Several drum reconditioners have asked us for the same thing: a gantry that picks 200 litre steel drums off the floor or a pallet and puts them down anywhere in its area. Today two people roll them about by hand. I expect we'd sell about 20 a year. It's a mid-priced machine, neither the cheapest nor a showpiece. The drums are 585 mm over the rims, 572 mm on the body and 880 mm high, and you can take hold 30 mm below the top. On the 145 mm high pallets they stand 600 mm apart, centre to centre, both ways. Payload is 50 kg, so empty and part-filled drums. Now and then a fuller one turns up, and the machine has to leave that one standing.

It should cover 6.5 x 4 m, lift 1.1 m so a drum clears those on a pallet, move at 0.6 m/s or better on each axis, and come back to the same spot within 1 mm. The halls are dry and indoors, and their roofs can't carry anything. You get 10 x 7 m of floor and 5.5 m of height. Keep the whole thing under 3 t, and let it travel in pieces on a lorry with a 7 m bed.

There's 400 V three-phase, with 3,750 W for the motors, and air at 6 bar. If power or air fails, a drum must stay where it is. Stopping has to follow IEC 60204-1. The controls people supply the cabinet and the fence, which stand outside your floor area, so give them one cable run to plug in.

# The design

**Loads from the drums and the hall**

1. **Load cases.** I estimate the moving masses at 440 kg for the bridge, 70 for the carriage, 80 for ram and head, 20 for the jaws and 50 for the drum: 660 kg.
   - Carriage at the end of its travel, 2,330 mm off centre between rails 5,850 mm apart: 220 + 0.9 x 220 = 418 kg, or 4.1 kN on one runway.
   - Quick stop from 0.75 m/s at 2.5 m/s2: 0.3 s and 0.75² / 5 = 0.11 m.
   - Runaway bridge: 660 x 0.75² / 2 = 186 J, plus the rotor's share, about 240 J. Two buffers take it over 53 mm, on average 2.3 kN each. I allow 7 kN at the peak.

**Standing on the floor and fitting the lorry**

2. **Six columns.** The roof carries nothing, so two runways stand on columns 5,800 mm apart, in two bays of 4,250 mm. Four columns would be cheaper, but sag grows with the cube of the span. Under 4.1 kN a 140 x 140 x 6 runway sags 3.4 mm over one bay and 27 mm over 8.5 m, both simply supported.

3. **Knee braces.** Braces at 45 degrees stop the frame swaying and shorten the runways' free span. In a runaway, one takes 7/3 kN x 2.5 m / (0.895 m x 0.71) = 9 kN, plus 4.1 / 0.71 = 6 kN from the bridge above it. On 1,140 mm² of 100 x 3 tube, 15 kN is 13 MPa. Ten have 895 mm legs; the two under the rear tie have 600 mm legs.

4. **Runways in halves.** A whole runway is 8.6 m long, too long for the lorry. Each half is 4.3 m, and they meet over the middle column. A 12 mm fish plate joins them with eight M10 screws and four 8 mm dowels. The dowel holes are reamed through all layers with the rail seats level, so the site finds that level again. The price is that each fish plate belongs to its own runway.

**Carrying a ram without twisting the bridge**

5. **Two beams, ram between them.** With one beam the ram would hang about 226 mm to its side, and 1,440 N there twists the beam with 325 N m. Two 100 x 100 x 6 beams carry rails 470 mm apart with the ram midway. I estimate 3.7 mm of sag at mid-span, still to be measured. It repeats, so it is taught into the positions. The beams are welded with 5 mm of camber.

6. **A rigid ram.** A telescope saves height but needs a second set of guides. The hall has the height, so the ram is one 120 x 120 x 3 tube, 2.05 m long. 75 mm of it are there for uneven floors: without them the lower ledges would reach a drum's hold at 850 mm only at the very end of travel, and any dip would put its rim out of reach. They take half of the 150 mm that the lift has to spare. Braking 100 kg at 2.5 m/s2, 2,575 mm under the guides, bends it by 250 x 2,575³ / (3 x 210,000 x 3.1 million) = 2.2 mm, counted as if the tube reached that far down. A sudden stop can swing it to twice that. It springs back.

**Three drives from one pinion**

7. **Rack and pinion throughout.** X, Y and Z use module 2 racks and the same 24-tooth pinion, hardened 16MnCr5. With 10:1 gearing, 3,000 rpm gives 300 x 0.151 m = 45 m/min, or 0.75 m/s. Rated force is motor torque x 10 x efficiency / 0.024 m.

| Axis | Motor | Needs | Rated | Peak |
|---|---|---|---|---|
| X | 1.5 kW, 4.8 N m, worm | 960 N at 1 m/s2 | 1,700 N | 4,500 N |
| Y | 750 W, 2.4 N m, planetary | 610 N at 2 m/s2 | 940 N | 2,800 N |
| Z | 1.5 kW, 4.8 N m, planetary | 1,820 N at 1.5 m/s2 | 1,880 N | 3,900 N |

   The X peak puts 4,500 x 0.024 = 108 N m on a 130 N m reducer. The Z peak puts 94 N m on a 95 N m one, so the amplifier must limit it.

8. **One X motor, two cross shafts.** Two motors would need synchronising, and a fault in one could skew the bridge. One motor at mid-span turns both pinions through 25 mm shafts. At 960 N each shaft winds up by 0.24 mm at the pinion, which goes when the bridge stands still.

9. **Holding the ram.** The Z motor's spring-applied brake gives 10 N m x 10 / 0.024 m = 4,170 N, against 1,440 N of ram, head and drum. For work on the drive, an M16 screw locks the ram, at two heights only.

**Getting hold of a drum among others**

10. **Hold under the rim.** Friction alone gives 2 x 980 N x 0.3 = 590 N against 490 N of drum, too little on an oily one. The rim therefore rests on welded steel ledges. Rubber liners only steady the body.

11. **Two ledge heights.** The lower ledges take drums on the floor, and come down to 775 mm above it. The upper ones, 105 mm higher, take drums on pallets, where the jaw then reaches 140 mm below the rim instead of 35 and steadies the body better. Upper ledges alone would need a ram another 105 mm longer, and a drum from a pallet would hang 105 mm lower on its way over the others.

12. **Jaws at 45 degrees.** To dip over a rim, each jaw stands 20 mm open. Set along a row, its back would be 319 mm from the drum's axis, and the neighbour's rim begins at 307.5 mm. Set diagonally, it passes 4 mm from the neighbour and 10 mm from its own drum.

13. **Staying shut.** Two 50 mm cylinders pull the jaws in, geared together by racks and an idler so that the drum stays centred. Pilot check valves hold them without power or air. Z weighs each drum by motor torque in the first 20 mm of lift and sets a heavy one down.

**Making 20 a year**

- Frame, bridge, ram and jaws: S235 tube and plate, sawn, laser-cut and welded. Moulds and castings don't pay at this volume.
- Rail and rack seats: bright bar, welded on, then milled, because welding pulls them out of line. Lengths stay under 3 m, and the weldment is moved along the mill.
- Carriage, tower and head plates: milled or laser-cut 6061, to save moving mass.
- Jaw shells: 5 mm steel, laser-cut and rolled.
- Bought: size 25 rails and blocks, racks, reducers, motors, couplings, pillow blocks, cylinders, valve, buffers and energy chains.
- Cables: one conduit from the cabinet plugs into a box on the right runway, with the air hose beside it. Chains follow X and Y; the third climbs a mast and enters the top of the ram.

**Assembly and service**

1. Level the floor plates, stand the columns, bolt on the runways and join the splices.
2. Fit X rails, racks and blocks, then ties, braces and trays.
3. Fit reducer and cross shafts to the bridge on trestles, then lower it onto its blocks. Slacken one coupling to square it.
4. Add Y rails and rack, the X motor, the carriage with its tower, and the Y drive.
5. Hoist the ram up through the tower, screw its blocks on, and fit the Z drive.
6. Screw on the bench-built head, then lay the cables.

Brace bolts under the struts take only a spanner. Grease nipples and racks are open to reach, which is one reason for the fence.

**Check against the brief**

- Area 6.5 x 4 m: met, 7.5 x 4.66 m.
- Lift 1.1 m: met, 1.175 m from a level floor, which is 1.25 m of travel less the 75 mm kept for dips, and 1.135 m from a pallet.
- Speed 0.6 m/s: met, 0.75 m/s on every axis.
- Payload 50 kg: met by the drives. Z needs 1,440 N to hold it with ram and head, against 1,880 N rated, and 1,820 N to lift it, against 3,900 N peak. Weighing of heavier drums is to be tested.
- Drums on floor and pallet: to be tested. With the ram right down, its foot is 1,085 mm above the floor and the lower ledges 310 mm under that, at 775 mm; a drum on a level floor needs 850. Dips and the grout under the floor plates may take those 75 mm together, and anything deeper still puts a rim out of reach. The jaws shut under a rim only while the ledges stand at most 11 mm below its hold, or 9 mm on a pallet, so the height of each place has to be taught with its position. 4 mm to a neighbour is tight. A badly placed drum will be touched. Before release the reconditioners have to tell us how deep their floors dip and how far drums stray on the pallets: past 75 mm, grout included, the ram must get longer, and past 4 mm the jaws need thinner shells or a sensor that finds each drum.
- Return within 1 mm: to be tested; I estimate 0.3 mm.
- Space 10 x 7 x 5.5 m: met, 8.8 x 6.2 x 4.55 m with the ram and its chain at the top.
- Mass under 3 t: met. My first estimate was 2.1 t; the pieces add up to about 2.4 t.
- Lorry bed 7 m: met; the bridge is longest at 5.9 m.
- Motor power 3,750 W: met, 1,500 + 750 + 1,500 W.
- Drum held without power or air: to be tested. The brake is good for 2.9 times the load. How long the check valves keep the jaws shut without air is still to be measured.
- IEC 60204-1: planned as a category 1 stop; to be tested with the cabinet.
- One cable run to plug in: met, one conduit with a plug at each end; the air hose has its own coupling.
- Mid price: not costed. Bought parts and shop hours have to be priced for 20 a year and set against the price you aim at.

Known weak spot: the buffers under the ram's cap take a runaway at full speed, not a free fall. Holding the ram safely over people inside the fence is therefore missed: only the motor's brake holds it, through reducer and pinion. It takes a second, spring-applied brake that acts on the ram itself, closes before anyone can pass the fence and holds the ram alone at any height. Its kind and force, its place beside the guides, its release and how the gate's lock waits for it have to be worked out, and the brake fitted, before release. The model doesn't have this brake.

design.py (build123d, millimetres) builds the pieces and their assembly, and ends with product, the parts list, where each made piece names the folder of its shop programs. Its other words: bodies: what moves as one, the first standing still; joins: how the copies of a body hold; joints: a tree, each at 0 in the pose drawn; stops: copies that meet at the end of a range; couples: gears, screws, belts and cables; cables: drawn only; order: each copy with the way it comes from, and how far; show: about six seconds of the product at work; stands: false if it is held, hung or bolted down; mounted: what a wall, door or bench holds; yearly: how many are made in a year; spec: the ratings, loads, sizes and flows of such a product; drives: what moves each axis; tools: tool points with their payload; unit: two parts of one bought reducer or screw; tolerances: datums, sizes and fits that matter, by piece. Part 1 of 4:

FILE: design.py
"""Three-axis servo gantry for steel drums: frame, bridge (X), carriage (Y), ram (Z) and a two-jaw air clamp."""
from collections import defaultdict, namedtuple
from functools import cache
from math import acos, cos, degrees, pi, radians, sin, sqrt, tan

from build123d import *


# Columns
SPAN, BAY, CAP_Z = 5800, 4250, 2500
COLUMN, TUBE_R = 140, 10
COLUMN_WALL = 6
FLOOR_L, FLOOR_W, FLOOR_T = 400, 300, 20
ANCHOR_D, ANCHOR_GRID, LEVEL_GRID = 18, (344, 240), (344, 130)
FLANGE, FLANGE_T, FLANGE_GRID, JACK_GRID = 290, 15, 230, (140, 240)
GUSSET_W, GUSSET_TIP, GUSSET_H, GUSSET_T, SNIPE = 75, 18, 335, 10, 10
VENT_D, FLANGE_BORE = 16, 110
COLUMN_Z = FLOOR_T + FLANGE_T
SOLE_T = 20  # the next stock plate that gives M16 a whole diameter of thread
COLUMN_L = CAP_Z - SOLE_T - FLANGE_T - COLUMN_Z

# Runways, ties and braces
RUNWAY, PLATE_T = 140, 12
RUNWAY_TOP = CAP_Z + RUNWAY
RUNWAY_L = BAY + COLUMN / 2 - PLATE_T
TIE_W, TIE_L = 100, SPAN - RUNWAY - 2
TIE_WALL, BRACE_WALL = 4, 3
TIE_OFFSET = (COLUMN - TIE_W) / 2
BRACE, BRACE_R, BRACE_LEG, SHORT_LEG = 100, 6, 895, 600
BRACE_PLATE_L, BRACE_PLATE_W, BRACE_PLATE_T, BRACE_GRID = 255, 115, 8, (224, 60)
CORNER_REACH, CORNER_EAR, CORNER_R = 210, 80, 15
CORNER_GRID, CORNER_TIE, EAR_HOLES, EAR_EDGE = 80, 140, 48, 12
FISH_L, FISH_W, FISH_GRID = 240, 120, (60, 70)
FISH_DOWELS = 60  # two in each half of a runway, reamed at the trial erection with the rail seats level
NUT_GRIDS, NUT_T = {"Brace": BRACE_GRID, "Corner": (CORNER_GRID, CORNER_GRID), "Splice": FISH_GRID}, 10

# Guides: size 25 profile rails (HGR25), with HGH25CA and HGH25HA blocks
RAIL_W, RAIL_H, RAIL_SINK = 23, 22, (11, 9)
RAIL_PITCH = 60
BLOCK_W, BLOCK_H, BLOCK_GAP, BLOCK_CAP = 48, 40, 5.5, 13
BLOCK_L, BLOCK_GRID, LONG_BLOCK_L, LONG_BLOCK_GRID = 58, (35, 35), 79, (50, 35)
PAD_W, PAD_T, SHOULDER, SEAT_PLAY = 30, 8, 2, 0.06  # every rail and rack seat is milled after welding
X_RAIL_L, SPLICE_RAIL_L, Y_RAIL_L, Z_RAIL_L, JAW_RAIL_L = 2820, 2760, 2850, 1800, 220
X_PADS, X_BARS = 2, 3  # lengths on each half of a runway: pads and bars are butted, welded on and milled as one
X_PAD_L = (X_RAIL_L + SPLICE_RAIL_L / 2) / X_PADS

# Racks and pinions
MODULE, TEETH, PRESSURE, BACKLASH = 2, 24, 20, 0.12
PITCH, PINION_R = pi * MODULE, MODULE * TEETH / 2
RACK, RACK_HOLE, RACK_SINK, RACK_GAP = 24, 8, (11, 6.5), 0.1
RACK_LINE = RACK - MODULE
RACK_TEETH, RACK_STEP, RACK_PIN = 160, 20, 5  # in teeth, as sold: a 1 m length, from screw to screw, and from an end screw to its dowel
X_RACKS = [100, *[RACK_TEETH] * 7, 100]  # the end lengths are cut down; the middle one bridges the runway's splice
Y_RACKS = [120, *[RACK_TEETH] * 4, 120]
Z_RACKS = [288]  # cut from a 2 m length
PINION_FACE, PINION_L, HUB_D, HUB_SCREW, HUB_FILLET, LEAD_IN = 25, 50, 40, 38, 1, 1
SHAFT_D, SHAFT_PLAY = 25, 0.02
END_WASHER, END_THREAD = (11, 34, 3), 19  # ISO 7094, on an M10 centre hole to DIN 332 D
KEY_W, KEY_H, KEY_L, KEY_SEAT, KEY_HUB = 8, 7, 32, 4, 3.3  # DIN 6885 A
BUFFER_D, BUFFER_L, BUFFER_GAP, BUFFER_H, STRIKER_T = 50, 75, 10, 54, 10
POST_L, POST_H, POST_T = 80, 76, 20
DOG_L, DOG_W = 70, 12
SENSOR_D, SENSOR_L, SENSOR_GAP = 12, 70, 2

# X axis
BRIDGE_Y, X_RANGE = 2600, (-2060, 5440)
X_RAIL_X, X_RACK_X, X_DOG_X = 2925, 2842, 2897
RACK_BAR, RACK_BAR_L, RACK_LEDGE_W, RACK_LEDGE_H = 20, 1380, 8, 4
X_RACK_Z = RUNWAY_TOP + RACK_LEDGE_H
SADDLE_Z = RUNWAY_TOP + PAD_T + BLOCK_H
SADDLE_L, SADDLE_IN, SADDLE_OUT = 540, 175, 30
SADDLE_T, SADDLE_SEAT, SADDLE_NOTCH = 15, 40, (100, 10)
STAND_L = 2 * BAY + COLUMN / 2 - BRIDGE_Y - X_RANGE[1] - SADDLE_L / 2 - STRIKER_T - BUFFER_GAP - BUFFER_L
X_SENSORS = (80, 130)
OVERTRAVEL = 5  # from the end of a range to its limit dog

# Bridge: sizes along y count from its middle
BEAM, BEAM_L, BEAM_V, BEAM_CAP_T = 100, 5740, 215, 10
BEAM_WALL = 6
# The beams are welded with 5 mm of camber, and the Y seats are milled with the bridge hanging as it does on its saddles, so its own weight leaves the rails straight.
# Carriage, ram and 50 kg bend it 3.7 mm at mid-span, 1/1600 of the span.
# The saddles are milled with the bridge sprung to its mean working sag, which leaves the X blocks 0.7 mrad of roll, or 30 of their 420 N m.
BEAM_Z = SADDLE_Z + PLATE_T
BEAM_TOP, BEAM_FACE = BEAM_Z + BEAM, BEAM_V + BEAM / 2
CROSS_X, STOP_GRID, STOP_EAR, STOP_T = 2810, 56, 76, 15
SEAT, SEAT_L = 40, 140
PILLOW_H, PILLOW_L, PILLOW_W, PILLOW_FOOT, PILLOW_BOLTS, PILLOW_SLOT = 36.5, 140, 38, 15, 105, (19, 13)  # UCP205
PILLOW_RING = (-14, 24)
PINION_BEARING_X = X_RACK_X + PINION_FACE / 2 - PINION_L + PILLOW_RING[0]  # against the pinion's hub
PILLOW_X = (275, 1500, 2725, PINION_BEARING_X)  # the last two hold the pinion within 0.1 mm and 2 mrad at peak force
SHAFT_V, SHAFT_Z = -BEAM_FACE - SEAT - PILLOW_H, X_RACK_Z + RACK_LINE + PINION_R
STUB_X, COUPLING_D, COUPLING_L, COUPLING_HUB, DISC_PACK = 150, 68, 80, 28, 4
COUPLING_SCREW_X, COUPLING_SCREWS = 22, (-33, -19, 19, 33)
CROSS_SHAFT_L = X_RACK_X + PINION_FACE / 2 - STUB_X - 1.5
WORM_CENTRES, WORM_W, WORM_HALF, WORM_FRONT, WORM_TOP, WORM_PCD = 63, 103, 72, 102, 130, 95  # size 63 reducer
PILOT_D, PILOT_CHAMFER = 80, 0.5
LIP_SEAL = (28.6, 40, 4)  # for a 30 mm shaft, with its lip free
DUCT_L, DUCT_W, DUCT_H, DUCT_T, DUCT_EDGE = 1360, 60, 38, 2, 10
FLAG_X, FLAG_W, FLAG_H, FLAG_T = -590, 15, 115, 3
Y_RAIL_V, Y_RACK_V, Y_PAD_W, Y_PAD_V = 235, -204, 70, -215
Y_RACK_X = -sum(Y_RACKS) * PITCH / 2

# Carriage: u along x and v along y count from the ram's axis
RAM_X, Y_RANGE = 550, (-2880, 1780)
CARRIAGE_U, CARRIAGE_W, CARRIAGE_T = (-385, 225), 524, 20
DECK_Z = BEAM_TOP + PAD_T + BLOCK_H + CARRIAGE_T
Y_BLOCKS = (-310, -75, 160)
Y_DRIVE = (-250, Y_RACK_V + RACK_LINE + PINION_R)
Y_SENSORS, Y_BUFFER_V = ((190, 183), (160, 203)), 195
STOP_STAND_L = BEAM_L / 2 + BEAM_CAP_T + RAM_X + Y_RANGE[0] + CARRIAGE_U[0] - BUFFER_L - BUFFER_GAP - STRIKER_T
RAM_WINDOW, RAIL_WINDOW, PINION_WINDOW, WINDOW_R = (-109, -68, 98, 68), (-22, -98, 22, 0), 98, 10
GEARHEAD_D, GEARHEAD_PCD, GEARHEAD_STEPS = 115, 100, (36, 82, 160)
GEARHEAD_NOSE, GEARHEAD_SHOULDER, GEARHEAD_SHAFT = 20, 21, 70  # from the flange; the long spigot holds the outer bearing
DRIVE_PLATE_L, DRIVE_PLATE_W, DRIVE_SLOTS, SLOT_PLAY = 224, 116, (-98, -74, 74, 98), 4
PINION_REACH = GEARHEAD_SHOULDER + PINION_L
DRIVE_PINS = (-86, 86)  # reamed with the plate's seat once the backlash is set

# Ram and its tower
RAM, RAM_R, RAM_L, RAM_Z, Z_RANGE = 120, 6, 2075, 1825, (-740, 510)  # reaches 75 mm lower than a level floor asks
RAM_WALL = 3
TOOL_FLANGE, TOOL_T, TOOL_GRID, TOOL_BORE, DOWELS = 180, 15, 144, 104, ((76, -36), (-76, 36))
DOWEL_D, DOWEL_L, PIN_D, PIN_L, TIGHT, EASY = 8, 24, 6, 32, -0.03, 0.03  # each m6 dowel is pressed into one piece and slides in the other
RAM_TUBE_L = RAM_L - TOOL_T - PLATE_T
RIB_W, RIB_TIP, RIB_H, RIB_T = 30, 8, 90, 8
Z_RAIL_Z, Z_RACK_Z, Z_BAR_H, Z_BAR_T, Z_BAR_L, Z_LEDGE_W = 260, 250, 35, 14, 1810, 4
RAIL_STOP_T = 12
Z_RACK_U = -RAM / 2 - Z_BAR_H + 2 * RACK_HOLE
Z_PINION_U, Z_PINION_H = Z_RACK_U - RACK_LINE - PINION_R, 127
Z_DRIVE_V = PINION_REACH - RACK / 2
TOWER_IN, TOWER_H, TOWER_T = RAM / 2 + PAD_T + BLOCK_H, 252, 20
TOWER_U, TOWER_SLOTS, TOWER_SLOT = (Z_PINION_U - TOWER_T / 2, 155), (-66, 66), (190, 14)
CHEEK_U, CHEEK_FOOT, CHEEK_TOP = TOWER_IN + TOWER_T / 2, 250, 110
TOWER_ROWS, Z_BLOCKS = (30, 94, 158, 222), (62, 180)
FRONT_FEET, RIGHT_FEET, LEFT_FEET = (-95, 0, 95), (-70, 30, 130), (-70, 10)
TOWER_PINS, FRONT_PINS, RIGHT_PIN, LEFT_PIN = (62, 190), (-48, 48), 200, -30
LOCK_V, LOCK_PARK, LOCK_H, LOCK_AT = -38, 100, 136, (0, 500)  # the lock screw's two holes, and the Z positions at which it enters the ram
Z_SENSORS, Z_DOG_V = (40, 215), 38
Z_BUFFERS, Z_BUFFER_D, Z_BUFFER_L, Z_BUFFER_GAP, PILLAR_D = ((-46, -84), (46, -84)), 40, 60, 10, 30
PILLAR_L = RAM_Z + RAM_L + Z_RANGE[0] - Z_BUFFER_GAP - Z_BUFFER_L - DECK_Z
CAP_GRID, CAP_NOSE, GROMMET_D, GROMMET_Z = 88, 104, 30, 140

# Cable ways
TRAY_L, TRAY_W, TRAY_H, TRAY_T, TRAY_FIXINGS, TRAY_SCREWS = 1950, 120, 75, 2, (-880, 0, 880), 60
BRACKET_L, BRACKET_W, BRACKET_T = 130, 50, 10
X_TRAY_X, X_TRAY_Z, X_TRAY_START = (SPAN + RUNWAY + BRACKET_L) / 2, 2545, 300
Y_TRAY_V, Y_TRAY_Z = BEAM_FACE + BRACKET_L / 2, 2724
CHAIN_W, LIFT_CHAIN_W, CHAIN_H, CHAIN_PITCH, CHAIN_FLOOR, LIFT_SCREWS = 110, 50, 35, 40, 3, 20
REAR_TRAY_Z, REAR_TRAY_START = X_TRAY_Z + CHAIN_H, 4700  # the X chain's upper run glides off its lower run onto this floor
RAMP_L, RAMP_ANGLE, RAMP_R = 60, 15, 3
ARM_W, ARM_T, ARM_BOLTS, ARM_EDGE = 100, 6, 60, 20
ARM_REACH, ARM_U, SHELF_REACH = 225, -300, X_TRAY_X - X_RAIL_X
MAST_U, MAST_L, MAST_W, MAST_H, MAST_T, MAST_CHAIN, MAST_LINKS = -250, 1590, 80, 35, 3, 220, 25
MAST_FOOT, MAST_FOOT_T, MAST_GRID = (80, 140), 8, (50, 112)
HANGER_L, HANGER_W, HANGER_T, HANGER_DROP = 110, 50, 6, 85
X_LOOP, Y_LOOP, Z_LOOP = 2780, 1275, 1065  # from the fixed end of each chain to its bend
LEAD_D, HOSE_D, CONDUIT_D, BUNDLE_D = 4, 6, 42.5, 27  # the twelve cables fill 38% of the conduit's 36 mm bore
CLIPS, CLIP_H, CLIP_FLOOR = (1500, 1900), 34, 5
LUG_T, LUG_L, BRIDGE_EARTH, CARRIAGE_EARTH = 1.2, 18, 165, (-368, 140)
ENTRY, ENTRY_Z, COMB_L, COMB_H = (98, 16), 52, 12, 12
BASE_BOX, BASE_FIXING, BASE_SOCKET = (126, 160, 75), -57, 28
BASE_BOX_Y, BASE_BOX_Z = BAY + (FLANGE + BRACKET_W) / 2 - BASE_FIXING, CAP_Z - (SOLE_T - BRACKET_T) / 2
BULKHEAD, INSERTS, HOOD, HOOD_EAR, HOOD_SCREWS, HOOD_L = (120, 90, 28), (98, 60, 8), (88, 80, 80), 8, 106, 115
AIR_PLUG_D, AIR_PLUG_L, M12_SEAT, M12_PLUG_L = 16, 45, 5, 40
SIGNAL_BOX, BOX_WALL, PORT_Z, PORTS = (150, 80, 42), 3, 26, (-55, -33, -11, 11, 33, 55)
BOX_FIXINGS, LID_GRID, CARRIAGE_BOX = 100, (138, 68), (20, 120)
BOARD, BOARD_T, BOARD_Z, BOARD_GRID, BOARD_SOCKET_Y = (138, 54), 1.6, 10, (128, 44), -4

# Head: a along the jaws' travel, b across it
HEAD_TURN, HEAD_L, HEAD_W, HEAD_T = -45, 744, 260, 15
END_H, END_SIDE, END_T, END_SCREWS = 94, 28, 6, 160
BACK_H, BACK_SIDE, BACK_TOP, BACK_W = 150, 50, 130, 240
JAW_RAIL_A, JAW_RAIL_B, JAW_BLOCK_A = 150, 100, 215
JAW_OPEN, JAW_STROKE = 70, 75
JAW_AJAR = 20  # the opening between drums that stand 600 apart on a pallet: 10 clear of its own rim, 4 of the next
DRUM_R, LINER_T = 286, 8  # the body of a 200 litre drum
JAW_T, JAW_H, BAND_H, BAND_STEP, NECK_ANGLE, BAND_ANGLE = 5, 284, 150, 12, 27, 36
LEDGES, LEDGE_H, LEDGE_WELD = (35, 140), 10, 4  # above the jaw's lower edge: for a drum on the floor, and for one on a pallet
LINER_ANGLE, LINER_H, LOWER_LINER_H, SHOE_ANGLE, SHOE_SINK = 26, 50, 20, 4, 2
SHOE_H, SHOE_TURN = LEDGES[0] - BAND_STEP, BAND_ANGLE - SHOE_ANGLE
JAW_R = DRUM_R + LINER_T
JAW_TOP_A, JAW_TOP_T = 138, 6
JAW_Z = -HEAD_T - BLOCK_H - JAW_TOP_T
JAW_RIB_L, JAW_RIB_H, JAW_RIB_ANGLE = 130, 100, 10  # 5 mm fillets run round the ribs' ends, no lower than the rim stop
RIM_STOP_Z, RIM_STOP_T, RIM_STOP_W, RIM_STOP_D, RIM_SCREW_ANGLE = 95, 20, 70, 35, 4
CYLINDER, CYLINDER_L, CYLINDER_BORE, CYLINDER_GRID, CYLINDER_Z, AIR_PORTS = 64, 116, 50, 50, -95, (14, 98)
ROD_D, ROD_END, YOKE_T, YOKE_W, YOKE_L, YOKE_BOLTS = 20, 200, 30, 110, 115, 86
FLOAT_D, FLOAT_L, FLOAT_CASE, FLOAT_BALL, FLOAT_MOUTH = 41, 52, (9, 36), 22, 16  # the floating joint between a piston rod and its jaw
FLOAT_STUD, FLOAT_FLATS, FLOAT_COLLAR, FLOAT_NECK = 12, 19, 6, 12
LUG_A, LUG_W, LUG_H = YOKE_T / 2 + ROD_END + FLOAT_L - JAW_OPEN, 40, 55
VALVE, VALVE_AT, VALVE_BOLTS, VALVE_PORTS, HEAD_BOX = (110, 70, 30), (-280, -90), 96, (-27, -9, 9, 27), (-270, 90)
DRUM_SENSOR = (-100, 105)
TRANSMITTER, TRANSMITTER_Y, TRANSMITTER_SCREWS = (110, 14, 10), 14, 70
JAW_MODULE, JAW_RACK, JAW_RACK_TEETH, JAW_RACK_HOLE, JAW_RACK_SCREWS = 1.5, 15, 72, 6, (148, 240)
IDLER_R, IDLER_BORE, IDLER_BOSS, RACK_PLAY = JAW_MODULE * TEETH / 2, 10, 1, 0.2
JAW_RACK_A, JAW_RACK_B = -JAW_OPEN - 4 * pi * JAW_MODULE, IDLER_R + JAW_RACK - JAW_MODULE
YOKE_FLOOR = YOKE_L - BLOCK_H - IDLER_BOSS

# Servo motors: flange, pilot, bolt circle, bolt, shaft, shaft length, body length, cap length, room for a brake
Servo = namedtuple("Servo", "flange pilot pcd bolt shaft shaft_l body cap brake")
X_SERVO = Servo(130, 110, 145, 8, 22, 50, 150, 42, 0)
Y_SERVO = Servo(80, 70, 90, 6, 19, 35, 105, 36, 0)
Z_SERVO = Servo(100, 95, 115, 8, 19, 55, 165, 36, 32)
CLAMP_X, CLAMP_DOWN = 15.5, 22  # the screw of a reducer's input hub, below the motor's flange
MOTOR_EAR, SOCKET_D, SOCKET_L, PLUG_D, PLUG_L = 12, 17, 16, 24, 45
BOOT_D, BOOT_L = 36, 185

# Metric screws: pitch, clearance hole, cap head, key
THREAD = {3: (0.5, 3.4, 5.5, 2.5), 4: (0.7, 4.5, 7, 3), 5: (0.8, 5.5, 8.5, 4), 6: (1, 6.6, 10, 5), 8: (1.25, 9, 13, 6),
          10: (1.5, 11, 16, 8), 12: (1.75, 13.5, 18, 10), 16: (2, 18, 24, 14)}
HEX_HEADS = {10: (16, 6.4), 16: (24, 10)}  # ISO 4017, threaded up to the head
WASHERS = {8: (8.4, 16, 1.6), 10: (10.5, 20, 2), 16: (17, 30, 3)}  # ISO 7089

PX, NX, PY, NY, PZ, NZ = (1, 0, 0), (-1, 0, 0), (0, 1, 0), (0, -1, 0), (0, 0, 1), (0, 0, -1)
UP, DOWN = (Align.CENTER, Align.CENTER, Align.MIN), (Align.CENTER, Align.CENTER, Align.MAX)
SIDES = (-1, 1)


# Hole patterns, in each piece's own coordinates

Holes = namedtuple("Holes", "spots along d depth pitch blind sink reamed cone", defaults=(0, False, None, False, 0))
Seat = namedtuple("Seat", "kind centre face wall")  # where a plate is bolted to a tube


def tapped(size, spots, depth, along=NZ, blind=False, pitch=None):
    return Holes(spots, along, size, depth, pitch or THREAD[size][0], blind)


def passing(size, spots, depth, along=NZ, sink=None):
    return Holes(spots, along, THREAD[size][1], depth, sink=sink)


def reamed(d, spots, depth, along=NZ, blind=False):
    return Holes(spots, along, d, depth, blind=blind, reamed=True)


def tap_drill(holes):
    """Diameter and full depth of the drill that goes before a tap or a reamer."""
    if holes.reamed:
        return round(holes.d - 0.2, 1), holes.depth
    return round(holes.d - holes.pitch + 0.01, 1), holes.depth + 3 * holes.pitch * holes.blind


def grid(dx, dy, z, x=0, y=0):
    return sorted({(x + i * dx / 2, y + j * dy / 2, z) for i in SIDES for j in SIDES})


def bolt_circle(pcd, z, x=0, y=0):
    return grid(pcd / sqrt(2), pcd / sqrt(2), z, x, y)


def rail_fixings(length, pitch=RAIL_PITCH):
    count = int((length - 30) // pitch)
    return [(length - count * pitch) / 2 + k * pitch for k in range(count + 1)]


def rack_starts(run):
    return [sum(run[:k]) * PITCH for k in range(len(run))]


def rack_fixings(run):
    return [start + k * PITCH for start, teeth in zip(rack_starts(run), run) for k in range(RACK_STEP // 2, teeth, RACK_STEP)]


def rail_holes(length):
    return Holes([(x, 0, RAIL_H) for x in rail_fixings(length)], NZ, 7, RAIL_H, sink=RAIL_SINK)


def rack_holes(run):
    return Holes([(x, -RACK / 2, RACK_HOLE) for x in rack_fixings(run)], PY, 7, RACK, sink=RACK_SINK)


def pad_holes(fixings, y=0):
    """Drill and tap go on through the tube's wall under the pad, where the holes are not drawn"""
    return tapped(6, [(x, y, PAD_T) for x in fixings], PAD_T)


def column_seat(face, offset=0, leg=BRACE_LEG):
    return Seat("Brace", (face[0] * COLUMN / 2, face[1] * COLUMN / 2 + offset, CAP_Z - BRACE_PLATE_T - leg - COLUMN_Z), face, COLUMN_WALL)


def tie_seats(leg):
    brace = SPAN / 2 - COLUMN / 2 - BRACE_PLATE_T - leg
    return [Seat("Brace", (0, -RUNWAY / 2, TIE_L / 2 + s * brace), NY, TIE_WALL) for s in SIDES] + \
           [Seat("Corner", (-TIE_W / 2, 0, TIE_L / 2 + s * (SPAN / 2 - CORNER_TIE)), NX, TIE_WALL) for s in SIDES]


def seat_holes(seats):
    """In a tube's wall: four screw holes for each nut plate, and two for its plug welds."""
    patterns = {}
    for k, (kind, (x, y, z), (i, j, _), wall) in enumerate(seats, 1):
        for name, size, spots in (("screws", 10, grid(*NUT_GRIDS[kind], 0)), ("plug welds", 12, grid(NUT_GRIDS[kind][0], 0, 0))):
            patterns[f"{name} {k}"] = passing(size, [(x + j * b, y + i * b, z + a) for a, b, _ in spots], wall, (-i, -j, 0))
        if kind == "Splice":
            patterns["dowels"] = reamed(DOWEL_D + EASY, grid(0, FISH_DOWELS, z, x, y), wall, (-i, -j, 0))
    return patterns


def edge_holes(spots, along):
    return tapped(8, [(x, y, TOWER_T / 2) for x, y in spots], 18, along, blind=True)


def edge_pins(spots, along, cover=TOWER_T):
    return reamed(PIN_D + EASY, [(x, y, TOWER_T / 2) for x, y in spots], PIN_L - cover + 2, along, blind=True)


def sensor_holes(spots, t):
    return tapped(SENSOR_D, [(x, y, t) for x, y in spots], t, pitch=1)


def rim_screws(make, radius, z, depth, **more):
    rays = [(cos(radians(RIM_SCREW_ANGLE)), s * sin(radians(RIM_SCREW_ANGLE))) for s in SIDES]
    return {f"rim stop {k + 1}": make(6, [(radius * c, radius * s, z)], depth, (-c, -s, 0), **more) for k, (c, s) in enumerate(rays)}


def radial(holes, radius, z, angles):
    """That hole at each angle, from the inside of a jaw outward."""
    rays = [(cos(radians(a)), sin(radians(a))) for a in angles]
    return {f"shoe {k + 1}": holes._replace(spots=[(radius * c, radius * s, z)], along=(c, s, 0)) for k, (c, s) in enumerate(rays)}


BRACE_REACH = COLUMN / 2 + BRACE_PLATE_T + BRACE_LEG
Y_RACK_FIXINGS = [Y_RACK_X + x for x in rack_fixings(Y_RACKS)]
Y_FRONT_PADS = {"y_front_pad": -Y_RAIL_L, "mirrored_y_front_pad": 0}  # where each begins
Z_RACK_PINS = [rack_fixings(Z_RACKS)[k] + s * RACK_PIN * PITCH for k, s in ((0, -1), (-1, 1))]
# Seats that are milled along a bar: from y, to y, and the height of the floor
REBATES = {
    "x_rail_pad": [(-PAD_W / 2, RAIL_W / 2, PAD_T)],
    **dict.fromkeys(Y_FRONT_PADS, [(-Y_PAD_W / 2, RAIL_W / 2 - Y_RAIL_V - Y_PAD_V, PAD_T), (Y_RACK_V - Y_PAD_V, Y_PAD_W / 2, PAD_T)]),
    "z_rail_pad": [(-(RAIL_W + SEAT_PLAY) / 2, (RAIL_W + SEAT_PLAY) / 2, PAD_T)],
    "x_rack_bar": [(-RACK_BAR / 2, RACK_LEDGE_W - RACK_BAR / 2, RACK_LEDGE_H)],
    "z_rack_bar": [(-Z_BAR_T / 2, Z_LEDGE_W - Z_BAR_T / 2, Z_BAR_H - 2 * RACK_HOLE)],
    "cylinder_yoke": [(-JAW_RACK_B - RACK_PLAY, JAW_RACK_B + RACK_PLAY, YOKE_FLOOR)],
}
SEATS = {
    "front_left_column": [column_seat(PY), column_seat(PX, -TIE_OFFSET)],
    "front_right_column": [column_seat(PY), column_seat(NX, -TIE_OFFSET)],
    "middle_left_column": [column_seat(NY), column_seat(PY)],
    "middle_right_column": [column_seat(NY), column_seat(PY)],
    "rear_left_column": [column_seat(NY), column_seat(PX, TIE_OFFSET, SHORT_LEG)],
    "rear_right_column": [column_seat(NY), column_seat(NX, TIE_OFFSET, SHORT_LEG)],
    **{piece: [Seat("Brace", (0, -RUNWAY / 2, z), NY, COLUMN_WALL) for z in (RUNWAY_L - BAY + BRACE_REACH, RUNWAY_L - BRACE_REACH)]
       + [Seat("Splice", (s * RUNWAY / 2, 0, RUNWAY_L - FISH_GRID[0]), (s, 0, 0), COLUMN_WALL)] for piece, s in (("runway_tube", 1), ("mirrored_runway_tube", -1))},
    "front_tie": tie_seats(BRACE_LEG),
    "rear_tie": tie_seats(SHORT_LEG),
}
HOLES = {
    **{piece: seat_holes(seats) for piece, seats in SEATS.items()},
    **{f"{kind.lower()}_nut_plate": {"screws": tapped(10, grid(*pattern, NUT_T), NUT_T)} for kind, pattern in NUT_GRIDS.items()},
    "floor_plate": {"column": tapped(16, grid(FLANGE_GRID, FLANGE_GRID, FLOOR_T), FLOOR_T), "levelling": tapped(12, grid(*LEVEL_GRID, FLOOR_T), FLOOR_T)},
    "column_flange": {"bolts": passing(16, grid(FLANGE_GRID, FLANGE_GRID, FLANGE_T), FLANGE_T),
                      "jacks": tapped(12, grid(*JACK_GRID, FLANGE_T) + grid(*JACK_GRID[::-1], FLANGE_T), FLANGE_T)},
    "sole_plate": {"column": tapped(16, grid(FLANGE_GRID, FLANGE_GRID, SOLE_T), SOLE_T)},
    "splice_sole": {"column": tapped(16, grid(0, FLANGE_GRID, SOLE_T, FLANGE_GRID / 2), SOLE_T)},
    "fish_plate": {"bolts": passing(10, [p for s in SIDES for p in grid(*FISH_GRID, PLATE_T, s * FISH_GRID[0])], PLATE_T),
                   "dowels": reamed(DOWEL_D + TIGHT, grid(2 * FISH_GRID[0], FISH_DOWELS, PLATE_T), PLATE_T)},
    "runway_cap": {"corner": tapped(10, grid(CORNER_GRID, CORNER_GRID, PLATE_T), PLATE_T)},
    "x_rail_pad": {"rail": pad_holes(rail_fixings(X_PAD_L))},
    "x_rack_bar": {"racks": tapped(6, [(x, RACK_LEDGE_W - RACK_BAR / 2, RACK_LEDGE_H + RACK_HOLE) for x in rail_fixings(RACK_BAR_L, RACK_STEP * PITCH)],
                                   RACK_BAR - RACK_LEDGE_W, PY)},
    "tray_bracket": {"tray": tapped(5, grid(TRAY_SCREWS, 0, BRACKET_T, BRACKET_L / 2), BRACKET_T),
                     "earth": tapped(6, [(BRACKET_L / 2, 0, BRACKET_T)], BRACKET_T)},
    "corner_plate": {"bolts": passing(10, grid(CORNER_GRID, CORNER_GRID, PLATE_T) + grid(CORNER_GRID, CORNER_GRID, PLATE_T, -CORNER_TIE), PLATE_T),
                     "ear": passing(8, grid(EAR_HOLES, 0, PLATE_T, 0, RUNWAY / 2 + CORNER_EAR - EAR_EDGE), PLATE_T)},
    "buffer_stand": {"buffer": tapped(10, [(0, 0, STAND_L)], 15, blind=True)},
    "buffer_post": {"buffer": tapped(10, [(0, BUFFER_H, POST_T / 2)], 15, PX, blind=True)},
    "brace_plate": {"bolts": passing(10, grid(*BRACE_GRID, BRACE_PLATE_T), BRACE_PLATE_T)},
    "chain_tray": {"screws": passing(5, [p for x in TRAY_FIXINGS for p in grid(0, TRAY_SCREWS, TRAY_T, TRAY_L / 2 + x)], TRAY_T)},
    "chain_ramp": {"screws": passing(5, grid(0, TRAY_SCREWS, TRAY_T), TRAY_T)},
    "cross_shaft": {"end": tapped(10, [(0, 0, 0)], END_THREAD, PZ, blind=True)},
    "saddle": {"blocks": passing(6, [p for s in SIDES for p in grid(*BLOCK_GRID, PLATE_T, 0, s * BEAM_V)], PLATE_T),
               "earth": tapped(6, [(0, BRIDGE_EARTH, PLATE_T)], PLATE_T),
               "fixture": passing(6, grid(0, SADDLE_L / 2, PLATE_T, -SADDLE_SEAT - PLATE_T), SADDLE_T),  # hold it while its seat is milled
               "chain shelf": tapped(8, grid(0, ARM_BOLTS, PLATE_T), PLATE_T),
               "sensors": sensor_holes([(X_DOG_X - X_RAIL_X, v) for v in X_SENSORS], PLATE_T)},
    "beam_cap": {"stop": tapped(8, grid(STOP_GRID, STOP_GRID, BEAM_CAP_T), BEAM_CAP_T)},
    "stop_plate": {"bolts": passing(8, grid(STOP_GRID, STOP_GRID, STOP_T), STOP_T)},
    **{piece: {"rail": pad_holes(rail_fixings(Y_RAIL_L), -Y_RAIL_V - Y_PAD_V),
               "racks": pad_holes([x - start for x in Y_RACK_FIXINGS if 0 < x - start < Y_RAIL_L], Y_RACK_V + RACK_HOLE - Y_PAD_V)}
       for piece, start in Y_FRONT_PADS.items()},
    "y_rear_pad": {"rail": pad_holes(rail_fixings(Y_RAIL_L))},
    "bearing_seat": {"bearing": tapped(10, grid(PILLOW_BOLTS, 0, SEAT, SEAT_L / 2), 20, blind=True),
                     "duct": tapped(5, grid(0, 2 * DUCT_EDGE, SEAT / 2, SEAT_L), 9, NX, blind=True)},
    "reducer_cheek": {"reducer": passing(8, bolt_circle(WORM_PCD, 0), PLATE_T, PZ)},
    "cable_duct": {end: passing(5, [(s * (x - PILLOW_X[1] + DUCT_EDGE) % DUCT_L, (DUCT_W - SEAT) / 2 + 1, DUCT_T) for x in PILLOW_X[1:3]], DUCT_T)
                   for end, s in (("inner", -1), ("outer", 1))},
    **{piece: {"bolts": passing(8, grid(ARM_BOLTS, 0, ARM_T, 0, -reach), ARM_T), "chain": tapped(5, grid(0, TRAY_SCREWS, ARM_T), ARM_T)}
       for piece, reach in (("chain_arm", ARM_REACH), ("chain_shelf", SHELF_REACH))},
    "pinion": {"set screw": tapped(6, [(0, HUB_D / 2, HUB_SCREW)], (HUB_D - SHAFT_D) / 2 + 1, NY)},
    "carriage_plate": {
        "blocks": passing(6, [p for u in Y_BLOCKS for s in SIDES for p in grid(*LONG_BLOCK_GRID, CARRIAGE_T, u, s * Y_RAIL_V)], CARRIAGE_T, sink=(11, 7)),
        "tower": passing(8, [(u, -CHEEK_U, 0) for u in FRONT_FEET] + [(CHEEK_U, v, 0) for v in RIGHT_FEET]
                         + [(Z_PINION_U, v, 0) for v in LEFT_FEET] + [(*p, 0) for p in Z_BUFFERS], CARRIAGE_T, PZ),
        **{f"buffer {k}": tapped(10, [(u, Y_BUFFER_V, CARRIAGE_T / 2)], 15, way, blind=True) for k, u, way in zip((1, 2), CARRIAGE_U, (PX, NX))},
        "earth": tapped(6, [(*CARRIAGE_EARTH, CARRIAGE_T)], CARRIAGE_T),
        "drive, mast and arm": tapped(8, [(Y_DRIVE[0] + u, Y_DRIVE[1], CARRIAGE_T) for u in DRIVE_SLOTS] + grid(*MAST_GRID, CARRIAGE_T, MAST_U)
                                      + grid(ARM_BOLTS, 0, CARRIAGE_T, ARM_U, Y_TRAY_V - ARM_REACH), CARRIAGE_T),
        "tower pins": reamed(PIN_D + TIGHT, [(u, -CHEEK_U, 0) for u in FRONT_PINS] + [(CHEEK_U, RIGHT_PIN, 0), (Z_PINION_U, LEFT_PIN, 0)], CARRIAGE_T, PZ),
        "drive pins": reamed(PIN_D + EASY, [(Y_DRIVE[0] + u, Y_DRIVE[1], CARRIAGE_T) for u in DRIVE_PINS], CARRIAGE_T),
        "signal box": tapped(4, grid(BOX_FIXINGS, 0, CARRIAGE_T, *CARRIAGE_BOX), 9, blind=True),
        "sensors": sensor_holes(Y_SENSORS, CARRIAGE_T)},
    "tower_front": {"blocks": passing(6, [p for h in Z_BLOCKS for p in grid(*BLOCK_GRID, TOWER_T, 0, h)], TOWER_T, sink=(11, 7)),
                    "cheeks": passing(8, [(u, h, TOWER_T) for u in (Z_PINION_U, CHEEK_U) for h in TOWER_ROWS], TOWER_T),
                    "cheek pins": reamed(PIN_D + TIGHT, [(u, h, TOWER_T) for u in (Z_PINION_U, CHEEK_U) for h in TOWER_PINS], TOWER_T),
                    "foot": edge_holes([(u, 0) for u in FRONT_FEET], PY), "foot pins": edge_pins([(u, 0) for u in FRONT_PINS], PY)},
    "right_cheek": {"blocks": passing(6, [p for h in Z_BLOCKS for p in grid(*BLOCK_GRID, TOWER_T, 0, h)], TOWER_T, sink=(11, 7)),
                    "sensors": sensor_holes([(Z_DOG_V, h) for h in Z_SENSORS], TOWER_T),
                    "lock": tapped(16, [(LOCK_V, LOCK_H, TOWER_T)], TOWER_T), "park": tapped(16, [(LOCK_PARK, LOCK_H, TOWER_T)], TOWER_T),
                    "front pins": edge_pins([(-TOWER_IN, h) for h in TOWER_PINS], PX), "foot pin": edge_pins([(RIGHT_PIN, 0)], PY),
                    "front": edge_holes([(-TOWER_IN, h) for h in TOWER_ROWS], PX), "foot": edge_holes([(v, 0) for v in RIGHT_FEET], PY)},
    "left_cheek": {"front": edge_holes([(-TOWER_IN, h) for h in TOWER_ROWS], PX), "foot": edge_holes([(v, 0) for v in LEFT_FEET], PY),
                   "front pins": edge_pins([(-TOWER_IN, h) for h in TOWER_PINS], PX), "foot pin": edge_pins([(LEFT_PIN, 0)], PY),
                   "drive pins": edge_pins([(Z_DRIVE_V - PLATE_T, Z_PINION_H + h) for h in DRIVE_PINS], NX, PLATE_T),
                   "drive": edge_holes([(Z_DRIVE_V - PLATE_T, Z_PINION_H + h) for h in DRIVE_SLOTS], NX)},
    "drive_plate": {"gearhead": passing(10, bolt_circle(GEARHEAD_PCD, 0), PLATE_T, PZ),
                    "pins": reamed(PIN_D + TIGHT, [(x, 0, PLATE_T) for x in DRIVE_PINS], PLATE_T)},
    "buffer_pillar": {"foot": tapped(8, [(0, 0, 0)], 18, PZ, blind=True), "buffer": tapped(8, [(0, 0, PILLAR_L)], 15, blind=True)},
    "mast": {"chain": passing(5, grid(0, LIFT_SCREWS, 0, MAST_CHAIN), MAST_T, PZ)},
    "mast_foot": {"bolts": passing(8, grid(*MAST_GRID, MAST_FOOT_T), MAST_FOOT_T)},
    "ram_tube": {"grommet": Holes([(-RAM / 2, 0, GROMMET_Z - TOOL_T)], PX, GROMMET_D - 5, RAM_WALL),
                 "lock": passing(16, [(RAM / 2, LOCK_V, DECK_Z + LOCK_H - RAM_Z - TOOL_T - z) for z in LOCK_AT], RAM_WALL, NX)},
    "rail_stop": {"screw": passing(6, [(0, 0, RAIL_STOP_T)], RAIL_STOP_T)},
    "z_rail_pad": {"rail": pad_holes(rail_fixings(Z_RAIL_L))},
    "z_rack_bar": {"racks": tapped(6, [(x, Z_LEDGE_W - Z_BAR_T / 2, Z_BAR_H - RACK_HOLE) for x in rack_fixings(Z_RACKS)], Z_BAR_T - Z_LEDGE_W, PY),
                   "pins": reamed(PIN_D + TIGHT, [(x, Z_LEDGE_W - Z_BAR_T / 2, Z_BAR_H - RACK_HOLE) for x in Z_RACK_PINS], Z_BAR_T - Z_LEDGE_W, PY)},
    "tool_flange": {"bolts": passing(10, grid(TOOL_GRID, TOOL_GRID, TOOL_T), TOOL_T),
                    "dowels": reamed(DOWEL_D + EASY, [(*p, TOOL_T) for p in DOWELS], TOOL_T)},
    "ram_lid": {"cap": tapped(8, grid(CAP_GRID, CAP_GRID, PLATE_T), PLATE_T)},
    "ram_cap": {"bolts": passing(8, grid(CAP_GRID, CAP_GRID, PLATE_T), PLATE_T)},
    "chain_hanger": {"chain": tapped(5, grid(0, LIFT_SCREWS, HANGER_T, HANGER_L - HANGER_DROP), HANGER_T)},
    "head_plate": {
        "flange": tapped(10, [tuple(Vector(p).rotate(Axis.Z, -HEAD_TURN)) for p in grid(TOOL_GRID, TOOL_GRID, HEAD_T)], HEAD_T),
        "dowels": reamed(DOWEL_D + TIGHT, [tuple(Vector(*p, HEAD_T).rotate(Axis.Z, -HEAD_TURN)) for p in DOWELS], HEAD_T),
        "yoke": passing(8, grid(0, YOKE_BOLTS, HEAD_T), HEAD_T),
        "rails": tapped(6, [p for a in rail_fixings(JAW_RAIL_L) for p in grid(2 * (JAW_RAIL_A + a), 2 * JAW_RAIL_B, HEAD_T)], HEAD_T),
        "valve and signal box": tapped(4, grid(VALVE_BOLTS, 0, HEAD_T, *VALVE_AT) + grid(BOX_FIXINGS, 0, HEAD_T, *HEAD_BOX), HEAD_T),
        "sensor": sensor_holes([DRUM_SENSOR], HEAD_T),
        **{f"end plate {k + 1}": tapped(6, grid(0, END_SCREWS, HEAD_T / 2, s * HEAD_L / 2) + [(s * HEAD_L / 2, 0, HEAD_T / 2)], 13, (-s, 0, 0), blind=True)
           for k, s in enumerate(SIDES)}},
    "head_end_plate": {"screws": passing(6, [(k * END_SCREWS / 2, -HEAD_T / 2, END_T) for k in (-1, 0, 1)], END_T),
                       "sensor": sensor_holes([(0, JAW_Z)], END_T)},
    "cylinder_yoke": {"cylinders": tapped(6, [(YOKE_T, b, z) for z, b, _ in grid(CYLINDER_GRID, CYLINDER_GRID, 0, YOKE_L + HEAD_T + CYLINDER_Z)], YOKE_T, NX),
                      "idler": tapped(8, [(YOKE_T / 2, 0, YOKE_FLOOR)], 15, blind=True),
                      "head": tapped(8, grid(0, YOKE_BOLTS, YOKE_L, YOKE_T / 2), 18, blind=True)},
    "jaw_top": {"blocks": passing(6, [p for s in SIDES for p in grid(*BLOCK_GRID, 0, JAW_BLOCK_A, s * JAW_RAIL_B)], JAW_TOP_T, PZ),
                "rack": tapped(5, [(a, JAW_RACK_B - JAW_RACK_HOLE, JAW_TOP_T) for a in JAW_RACK_SCREWS], JAW_TOP_T)},
    "jaw_shoe": radial(passing(4, [], LINER_T + 1)._replace(cone=9 + 2 * SHOE_SINK), DRUM_R, SHOE_H / 2, [s * SHOE_ANGLE / 2 for s in SIDES]),
    "jaw_lug": {"rod": passing(10, [(0, CYLINDER_Z - JAW_Z, PLATE_T)], PLATE_T)},
    "jaw_shell": {**rim_screws(passing, JAW_R + JAW_T, -RIM_STOP_Z, JAW_T + 1),
                  **radial(tapped(4, [], JAW_T + 0.2), JAW_R - 0.1, BAND_STEP + SHOE_H / 2 - JAW_H, [i * SHOE_TURN + j * SHOE_ANGLE / 2 for i in SIDES for j in SIDES]),
                  "driver": passing(10, [(JAW_R + JAW_T, 0, CYLINDER_Z - JAW_Z)], JAW_T + 1, NX)},  # the way to the floating joint's screw
    "rim_stop": rim_screws(tapped, JAW_R, RIM_STOP_T / 2, 15, blind=True),
}
HOLES["middle_right_column"]["conduit clips"] = tapped(6, [(COLUMN / 2, 0, z - COLUMN_Z) for z in CLIPS], COLUMN_WALL, NX)
HOLES["splice_nut_plate"]["dowels"] = reamed(DOWEL_D + EASY, grid(0, FISH_DOWELS, NUT_T), NUT_T)
HOLES["head_back_plate"] = {"screws": HOLES["head_end_plate"]["screws"]}


# Features that many pieces share

def on(x=0, y=0, z=0, up=PZ, right=None):
    """A place with its z along up and its x along right."""
    return Plane((x, y, z), right or (PX if abs(up[2]) > 0.9 else PZ), up).location


def mouths(holes, out=0):
    """The place of each hole's mouth, z pointing out of it."""
    return [on(*spot, up=tuple(-Vector(holes.along))) * Pos(0, 0, out) for spot in holes.spots]


def bore(*patterns):
    """Drills, sinks and taps the part being built."""
    for holes in patterns:
        with Locations(*mouths(holes)):
            Cylinder(holes.d / 2, holes.depth, align=DOWN, mode=Mode.SUBTRACT)
            if holes.sink:
                Cylinder(holes.sink[0] / 2, holes.sink[1], align=DOWN, mode=Mode.SUBTRACT)
            if holes.cone:
                with Locations((0, 0, 1)):
                    Cone(0, holes.cone / 2 + 1, holes.cone / 2 + 1, align=DOWN, mode=Mode.SUBTRACT)
            if holes.blind:
                d, depth = tap_drill(holes)
                Cylinder(d / 2, depth, align=DOWN, mode=Mode.SUBTRACT)
                with Locations((0, 0, -depth)):
                    Cone(0, d / 2, 0.3 * d, align=DOWN, mode=Mode.SUBTRACT)


def holes_of(piece):
    return HOLES.get(piece, {}).values()


def between(x0, y0, x1, y1, r=0, mode=Mode.ADD):
    """A rectangle by its corners, in the sketch being drawn."""
    with Locations(((x0 + x1) / 2, (y0 + y1) / 2)):
        if r:
            RectangleRounded(x1 - x0, y1 - y0, r, mode=mode)
        else:
            Rectangle(x1 - x0, y1 - y0, mode=mode)


def barrel(d, z0, z1, mode=Mode.ADD):
    """A cylinder about z, in the part being built."""
    with Locations((0, 0, z0)):
        Cylinder(d / 2, z1 - z0, align=UP, mode=mode)


def pilot_bore():
    """The H7 seat of a reducer's spigot, with its lead-in."""
    with Locations((0, 0, PLATE_T)):
        CounterSinkHole(PILOT_D / 2, PILOT_D / 2 + PILOT_CHAMFER, counter_sink_angle=90)


def keyseat(z):
    """A DIN 6885 keyseat on the +x side of a shaft."""
    with BuildSketch(Plane((SHAFT_D / 2 - KEY_SEAT, 0, z), PZ, PX)) as seat:
        SlotOverall(KEY_L, KEY_W)
    extrude(seat.sketch, KEY_H, mode=Mode.SUBTRACT)


def plate(length, width, t, r, piece=None, vent=0):
    with BuildPart() as part:
        with BuildSketch():
            RectangleRounded(length, width, r)
            if vent:
                Circle(vent / 2, mode=Mode.SUBTRACT)
        extrude(amount=t)
        bore(*holes_of(piece))
    return part.part


def tube(w, h, wall, length, piece=None, r=TUBE_R):
    with BuildPart() as part:
        with BuildSketch():
            RectangleRounded(w, h, r)
            RectangleRounded(w - 2 * wall, h - 2 * wall, r - wall, mode=Mode.SUBTRACT)
        extrude(amount=length)
        bore(*holes_of(piece))
    return part.part


def bar(length, w, h, piece=None):
    with BuildPart() as part:
        Box(length, w, h, align=(Align.MIN, Align.CENTER, Align.MIN))
        for y0, y1, floor in REBATES.get(piece, ()):
            with BuildSketch(Plane.YZ):
                between(y0, floor, y1, h)
            extrude(amount=length, mode=Mode.SUBTRACT)
        bore(*holes_of(piece))
    return part.part


def pillar(length, piece=None):
    with BuildPart() as part:
        barrel(PILLAR_D, 0, length)
        bore(*holes_of(piece))
    return part.part


def channel(length, w, h, t, piece):
    """Folded sheet, with an inside radius of one thickness."""
    with BuildPart() as part:
        with BuildSketch(Plane.YZ):
            between(-w / 2, 0, w / 2, 2 * h, 2 * t)
            between(t - w / 2, t, w / 2 - t, 2 * h - t, t, Mode.SUBTRACT)
            between(-w, h, w, 3 * h, mode=Mode.SUBTRACT)
        extrude(amount=length)
        bore(*holes_of(piece))
    return part.part


def gusset(w, tip, h, t):
    """A tapered rib, sniped at its root to clear the weld."""
    with BuildPart() as part:
        with BuildSketch():
            Polygon((SNIPE, 0), (w, 0), (w, t), (tip, h), (0, h), (0, SNIPE), align=None)
        extrude(amount=t)
    return part.part


def brace(leg):
    length = leg * sqrt(2)
    with BuildPart() as part:
        with BuildSketch(Plane.XY.offset(-BRACE)):
            RectangleRounded(BRACE, BRACE, BRACE_R)
            RectangleRounded(BRACE - 2 * BRACE_WALL, BRACE - 2 * BRACE_WALL, BRACE_R - BRACE_WALL, mode=Mode.SUBTRACT)
        extrude(amount=length + 2 * BRACE)
        split(bisect_by=Plane((0, 0, 0), z_dir=(1, 0, 1)))
        split(bisect_by=Plane((0, 0, length), z_dir=(1, 0, -1)))
    return part.part


def column(piece):
    return tube(COLUMN, COLUMN, COLUMN_WALL, COLUMN_L, piece)

def nut_plate(kind):
    """Plug-welded inside a tube, whose wall is too thin for an M10 thread."""
    length, width = NUT_GRIDS[kind]
    return plate(length + 30, width + 20, NUT_T, 5, f"{kind.lower()}_nut_plate")


# Frame

@cache
def make_floor_plate():
    with BuildPart() as part:
        with BuildSketch():
            RectangleRounded(FLOOR_L, FLOOR_W, 10)
            with GridLocations(*ANCHOR_GRID, 2, 2):
                Circle(ANCHOR_D / 2, mode=Mode.SUBTRACT)  # for M16 floor anchors
        extrude(amount=FLOOR_T)
        bore(*holes_of("floor_plate"))
    return part.part


@cache
def make_column_flange():
    return plate(FLANGE, FLANGE, FLANGE_T, 5, "column_flange", FLANGE_BORE)


@cache
def make_column_gusset():
    return gusset(GUSSET_W, GUSSET_TIP, GUSSET_H, GUSSET_T)


@cache
def make_front_left_column():
    return column("front_left_column")


@cache
def make_front_right_column():
    return column("front_right_column")


@cache
def make_middle_left_column():
    return column("middle_left_column")


@cache
def make_middle_right_column():
    return column("middle_right_column")


@cache
def make_rear_left_column():
    return column("rear_left_column")


@cache
def make_rear_right_column():
    return column("rear_right_column")


@cache
def make_sole_plate():
    return plate(FLANGE, FLANGE, SOLE_T, 5, "sole_plate")


@cache
def make_splice_sole():
    with BuildPart() as part:
        with BuildSketch() as outline:
            between(0, -FLANGE / 2, FLANGE / 2, FLANGE / 2)
            fillet(outline.vertices().group_by(Axis.X)[-1], 5)
        extrude(amount=SOLE_T)
        bore(*holes_of("splice_sole"))
    return part.part


@cache
def make_runway_tube():
    return tube(RUNWAY, RUNWAY, COLUMN_WALL, RUNWAY_L, "runway_tube")


@cache
def make_mirrored_runway_tube():
    return tube(RUNWAY, RUNWAY, COLUMN_WALL, RUNWAY_L, "mirrored_runway_tube")


@cache
def make_fish_plate():
    return plate(FISH_L, FISH_W, PLATE_T, 5, "fish_plate")


@cache
def make_brace_nut_plate():
    return nut_plate("Brace")


@cache
def make_corner_nut_plate():
    return nut_plate("Corner")


@cache
def make_splice_nut_plate():
    return nut_plate("Splice")


@cache
def make_runway_cap():
    return plate(RUNWAY, RUNWAY, PLATE_T, TUBE_R, "runway_cap")


@cache
def make_x_rail_pad():
    return bar(X_PAD_L, PAD_W, PAD_T + SHOULDER, "x_rail_pad")


@cache
def make_x_rack_bar():
    return bar(RACK_BAR_L, RACK_BAR, RACK_BAR, "x_rack_bar")


@cache
def make_tray_bracket():
    return bar(BRACKET_L, BRACKET_W, BRACKET_T, "tray_bracket")


@cache
def make_limit_dog():
    return bar(DOG_L, DOG_W, PAD_T)


@cache
def make_front_tie():
    return tube(TIE_W, RUNWAY, TIE_WALL, TIE_L, "front_tie")


@cache
def make_rear_tie():
    return tube(TIE_W, RUNWAY, TIE_WALL, TIE_L, "rear_tie")


@cache
def make_corner_plate():
    """Joins a tie to a runway; its ear closes the end of the rail."""
    half = RUNWAY / 2
    with BuildPart() as part:
        with BuildSketch() as outline:
            between(-CORNER_REACH, -half, half, half)
            between(-half, half, half, half + CORNER_EAR)
            fillet([v for v in outline.vertices() if v.Y > half + 1 or abs(v.X + half) < 1], CORNER_R)
            fillet(outline.vertices().group_by(Axis.X)[0], 5)
        extrude(amount=PLATE_T)
        bore(*holes_of("corner_plate"))
    return part.part


@cache
def make_buffer_stand():
    return pillar(STAND_L, "buffer_stand")


@cache
def make_buffer_post():
    with BuildPart() as part:
        with BuildSketch():
            Polygon((0, 0), (POST_L, 0), (POST_L, POST_T), (POST_T, POST_H), (0, POST_H), align=None)
        extrude(amount=POST_T)
        bore(*holes_of("buffer_post"))
    return part.part


@cache
def make_striker():
    """Meets a buffer's whole face."""
    with BuildPart() as part:
        barrel(BUFFER_D, 0, STRIKER_T)
    return part.part


@cache
def make_knee_brace():
    return brace(BRACE_LEG)


@cache
def make_short_knee_brace():
    return brace(SHORT_LEG)


@cache
def make_brace_plate():
    return plate(BRACE_PLATE_L, BRACE_PLATE_W, BRACE_PLATE_T, 8, "brace_plate", VENT_D)


@cache
def make_chain_tray():
    return channel(TRAY_L, TRAY_W, TRAY_H, TRAY_T, "chain_tray")


@cache
def make_chain_ramp():
    """Leads the X chain's upper run onto the rear trays."""
    crest = Axis((BRACKET_W / 2, 0, -RAMP_R), PY)
    with BuildPart() as part:
        with BuildSketch(Plane.YZ.offset(BRACKET_W / 2)) as section:
            between(-TRAY_W / 2, 0, TRAY_W / 2, TRAY_T)
        extrude(amount=-BRACKET_W)
        revolve(section.sketch, crest, RAMP_ANGLE)
        extrude(section.sketch.rotate(crest, RAMP_ANGLE), RAMP_L)
        bore(*holes_of("chain_ramp"))
    return part.part


# Bridge

@cache
def make_bridge_beam():
    return tube(BEAM, BEAM, BEAM_WALL, BEAM_L)


@cache
def make_cross_member():
    return tube(BEAM, BEAM, BEAM_WALL, 2 * BEAM_V - BEAM)


@cache
def make_saddle():
    """Notched for the outer bearing seat; the blocks bear in a milled rebate."""
    notch, depth = SADDLE_NOTCH
    with BuildPart() as part:
        with BuildSketch(Plane.XY.offset(PLATE_T)):
            between(-notch, -SADDLE_L / 2, SADDLE_OUT, SADDLE_L / 2, 5)
            between(-SADDLE_IN, depth - SADDLE_L / 2, 0, SADDLE_L / 2 - depth, 5)
        extrude(amount=-SADDLE_T)
        Box(2 * SADDLE_SEAT, SADDLE_L, SADDLE_T, align=DOWN, mode=Mode.SUBTRACT)
        bore(*holes_of("saddle"))
    return part.part


@cache
def make_beam_cap():
    return plate(BEAM, BEAM, BEAM_CAP_T, TUBE_R, "beam_cap")


@cache
def make_stop_plate():
    with BuildPart() as part:
        with BuildSketch():
            between(-BEAM / 2, 8 - BEAM / 2, BEAM / 2, BEAM / 2 + STOP_EAR, CORNER_R)
        extrude(amount=STOP_T)
        bore(*holes_of("stop_plate"))
    return part.part


@cache
def make_stop_stand():
    return pillar(STOP_STAND_L)


@cache
def make_y_front_pad():
    return bar(Y_RAIL_L, Y_PAD_W, PAD_T + SHOULDER, "y_front_pad")


@cache
def make_mirrored_y_front_pad():
    return bar(Y_RAIL_L, Y_PAD_W, PAD_T + SHOULDER, "mirrored_y_front_pad")


@cache
def make_y_rear_pad():
    """Without a shoulder: its rail is clocked in from the front one."""
    return bar(Y_RAIL_L, PAD_W, PAD_T, "y_rear_pad")


@cache
def make_bearing_seat():
    return bar(SEAT_L, SEAT, SEAT, "bearing_seat")


@cache
def make_reducer_cheek():
    """Wraps the front beam's lower corner; its bore pilots the worm reducer."""
    face, soffit, half = -SEAT - PILLOW_H, BEAM_Z - SHAFT_Z, WORM_HALF - 10
    heel = face - BEAM + 2 * TUBE_R
    with BuildPart() as part:
        with BuildSketch() as outline:
            Polygon((-half, -half), (half, -half), (half, WORM_HALF), (face, WORM_HALF), (face, soffit), (heel, soffit), (heel, 0), align=None)
            fillet(outline.vertices().group_by(Axis.X)[-1], 30)
        extrude(amount=PLATE_T)
        pilot_bore()
        bore(*holes_of("reducer_cheek"))
    return part.part


@cache
def make_rib():
    return gusset(RIB_W, RIB_TIP, RIB_H, RIB_T)


@cache
def make_reference_flag():
    return plate(FLAG_W, FLAG_H, FLAG_T, 2)


@cache
def make_cable_duct():
    return channel(DUCT_L, DUCT_W, DUCT_H, DUCT_T, "cable_duct")


def chain_carrier(reach, piece):
    """Holds the moving end of an energy chain above its tray."""
    with BuildPart() as part:
        with BuildSketch():
            between(-ARM_W / 2, -reach - ARM_EDGE, ARM_W / 2, CHAIN_W / 2, 8)
        extrude(amount=ARM_T)
        bore(*holes_of(piece))
    return part.part


@cache
def make_chain_arm():
    return chain_carrier(ARM_REACH, "chain_arm")


@cache
def make_chain_shelf():
    return chain_carrier(SHELF_REACH, "chain_shelf")


@cache
def make_cross_shaft():
    with BuildPart() as part:
        barrel(SHAFT_D - SHAFT_PLAY, 0, CROSS_SHAFT_L)
        chamfer(part.edges().filter_by(GeomType.CIRCLE), PILOT_CHAMFER)
        keyseat(PINION_L / 2)
        bore(*holes_of("cross_shaft"))
    return part.part


def flank(module, r):
    """The point of a tooth's involute at radius r; the tooth is centred on +x."""
    pitch_r = module * TEETH / 2
    roll = acos(min(pitch_r * cos(radians(PRESSURE)) / r, 1))
    angle = (pi * module / 2 - BACKLASH) / (2 * pitch_r) + tan(radians(PRESSURE)) - radians(PRESSURE) - tan(roll) + roll
    return r * cos(angle), r * sin(angle)


def gear(module):
    """The outline of a spur gear."""
    pitch_r = module * TEETH / 2
    root, base, tip = pitch_r - 1.25 * module, pitch_r * cos(radians(PRESSURE)), pitch_r + module
    with BuildSketch() as tooth:
        with BuildLine():
            Polyline((root - 1, 0), flank(module, root - 1), flank(module, base))
            Spline([flank(module, base + (tip - base) * k / 5) for k in range(6)])
            RadiusArc(flank(module, tip), (tip, 0), tip)
            mirror(about=Plane.XZ)
        make_face()
    with BuildSketch() as outline:
        Circle(root)
        with PolarLocations(0, TEETH):
            add(tooth.sketch)
    return outline.sketch


@cache
def make_pinion():
    root = PINION_R - 1.25 * MODULE
    with BuildPart() as part:
        extrude(gear(MODULE), PINION_FACE, dir=PZ)
        barrel(HUB_D, PINION_FACE, PINION_L)
        fillet([e for e in part.edges().filter_by(GeomType.CIRCLE) if e.radius < root - 1 and abs(e.arc_center.Z - PINION_FACE) < 1], HUB_FILLET)
        barrel(SHAFT_D, 0, PINION_L, Mode.SUBTRACT)
        rims = part.edges().filter_by(GeomType.CIRCLE)
        chamfer([e for e in rims if e.radius < root - 1 and abs(e.arc_center.Z - PINION_FACE) > 2], LEAD_IN)
        Box(SHAFT_D / 2 + KEY_HUB, KEY_W, PINION_L, align=(Align.MIN, Align.CENTER, Align.MIN), mode=Mode.SUBTRACT)
        bore(*holes_of("pinion"))
    return part.part


# Carriage

@cache
def make_carriage_plate():
    with BuildPart() as part:
        with BuildSketch():
            between(CARRIAGE_U[0], -CARRIAGE_W / 2, CARRIAGE_U[1], CARRIAGE_W / 2, WINDOW_R)
            between(*RAM_WINDOW, WINDOW_R, Mode.SUBTRACT)
            between(*RAIL_WINDOW, WINDOW_R, Mode.SUBTRACT)
            with Locations(Y_DRIVE):
                RectangleRounded(PINION_WINDOW, PINION_WINDOW, WINDOW_R, mode=Mode.SUBTRACT)
        extrude(amount=CARRIAGE_T)
        bore(*holes_of("carriage_plate"))
    return part.part


@cache
def make_tower_front():
    with BuildPart() as part:
        with BuildSketch():
            between(TOWER_U[0], 0, TOWER_U[1], TOWER_H)
            with Locations(*[(u, TOWER_H / 2) for u in TOWER_SLOTS]):
                SlotOverall(*TOWER_SLOT, rotation=90, mode=Mode.SUBTRACT)
        extrude(amount=TOWER_T)
        bore(*holes_of("tower_front"))
    return part.part
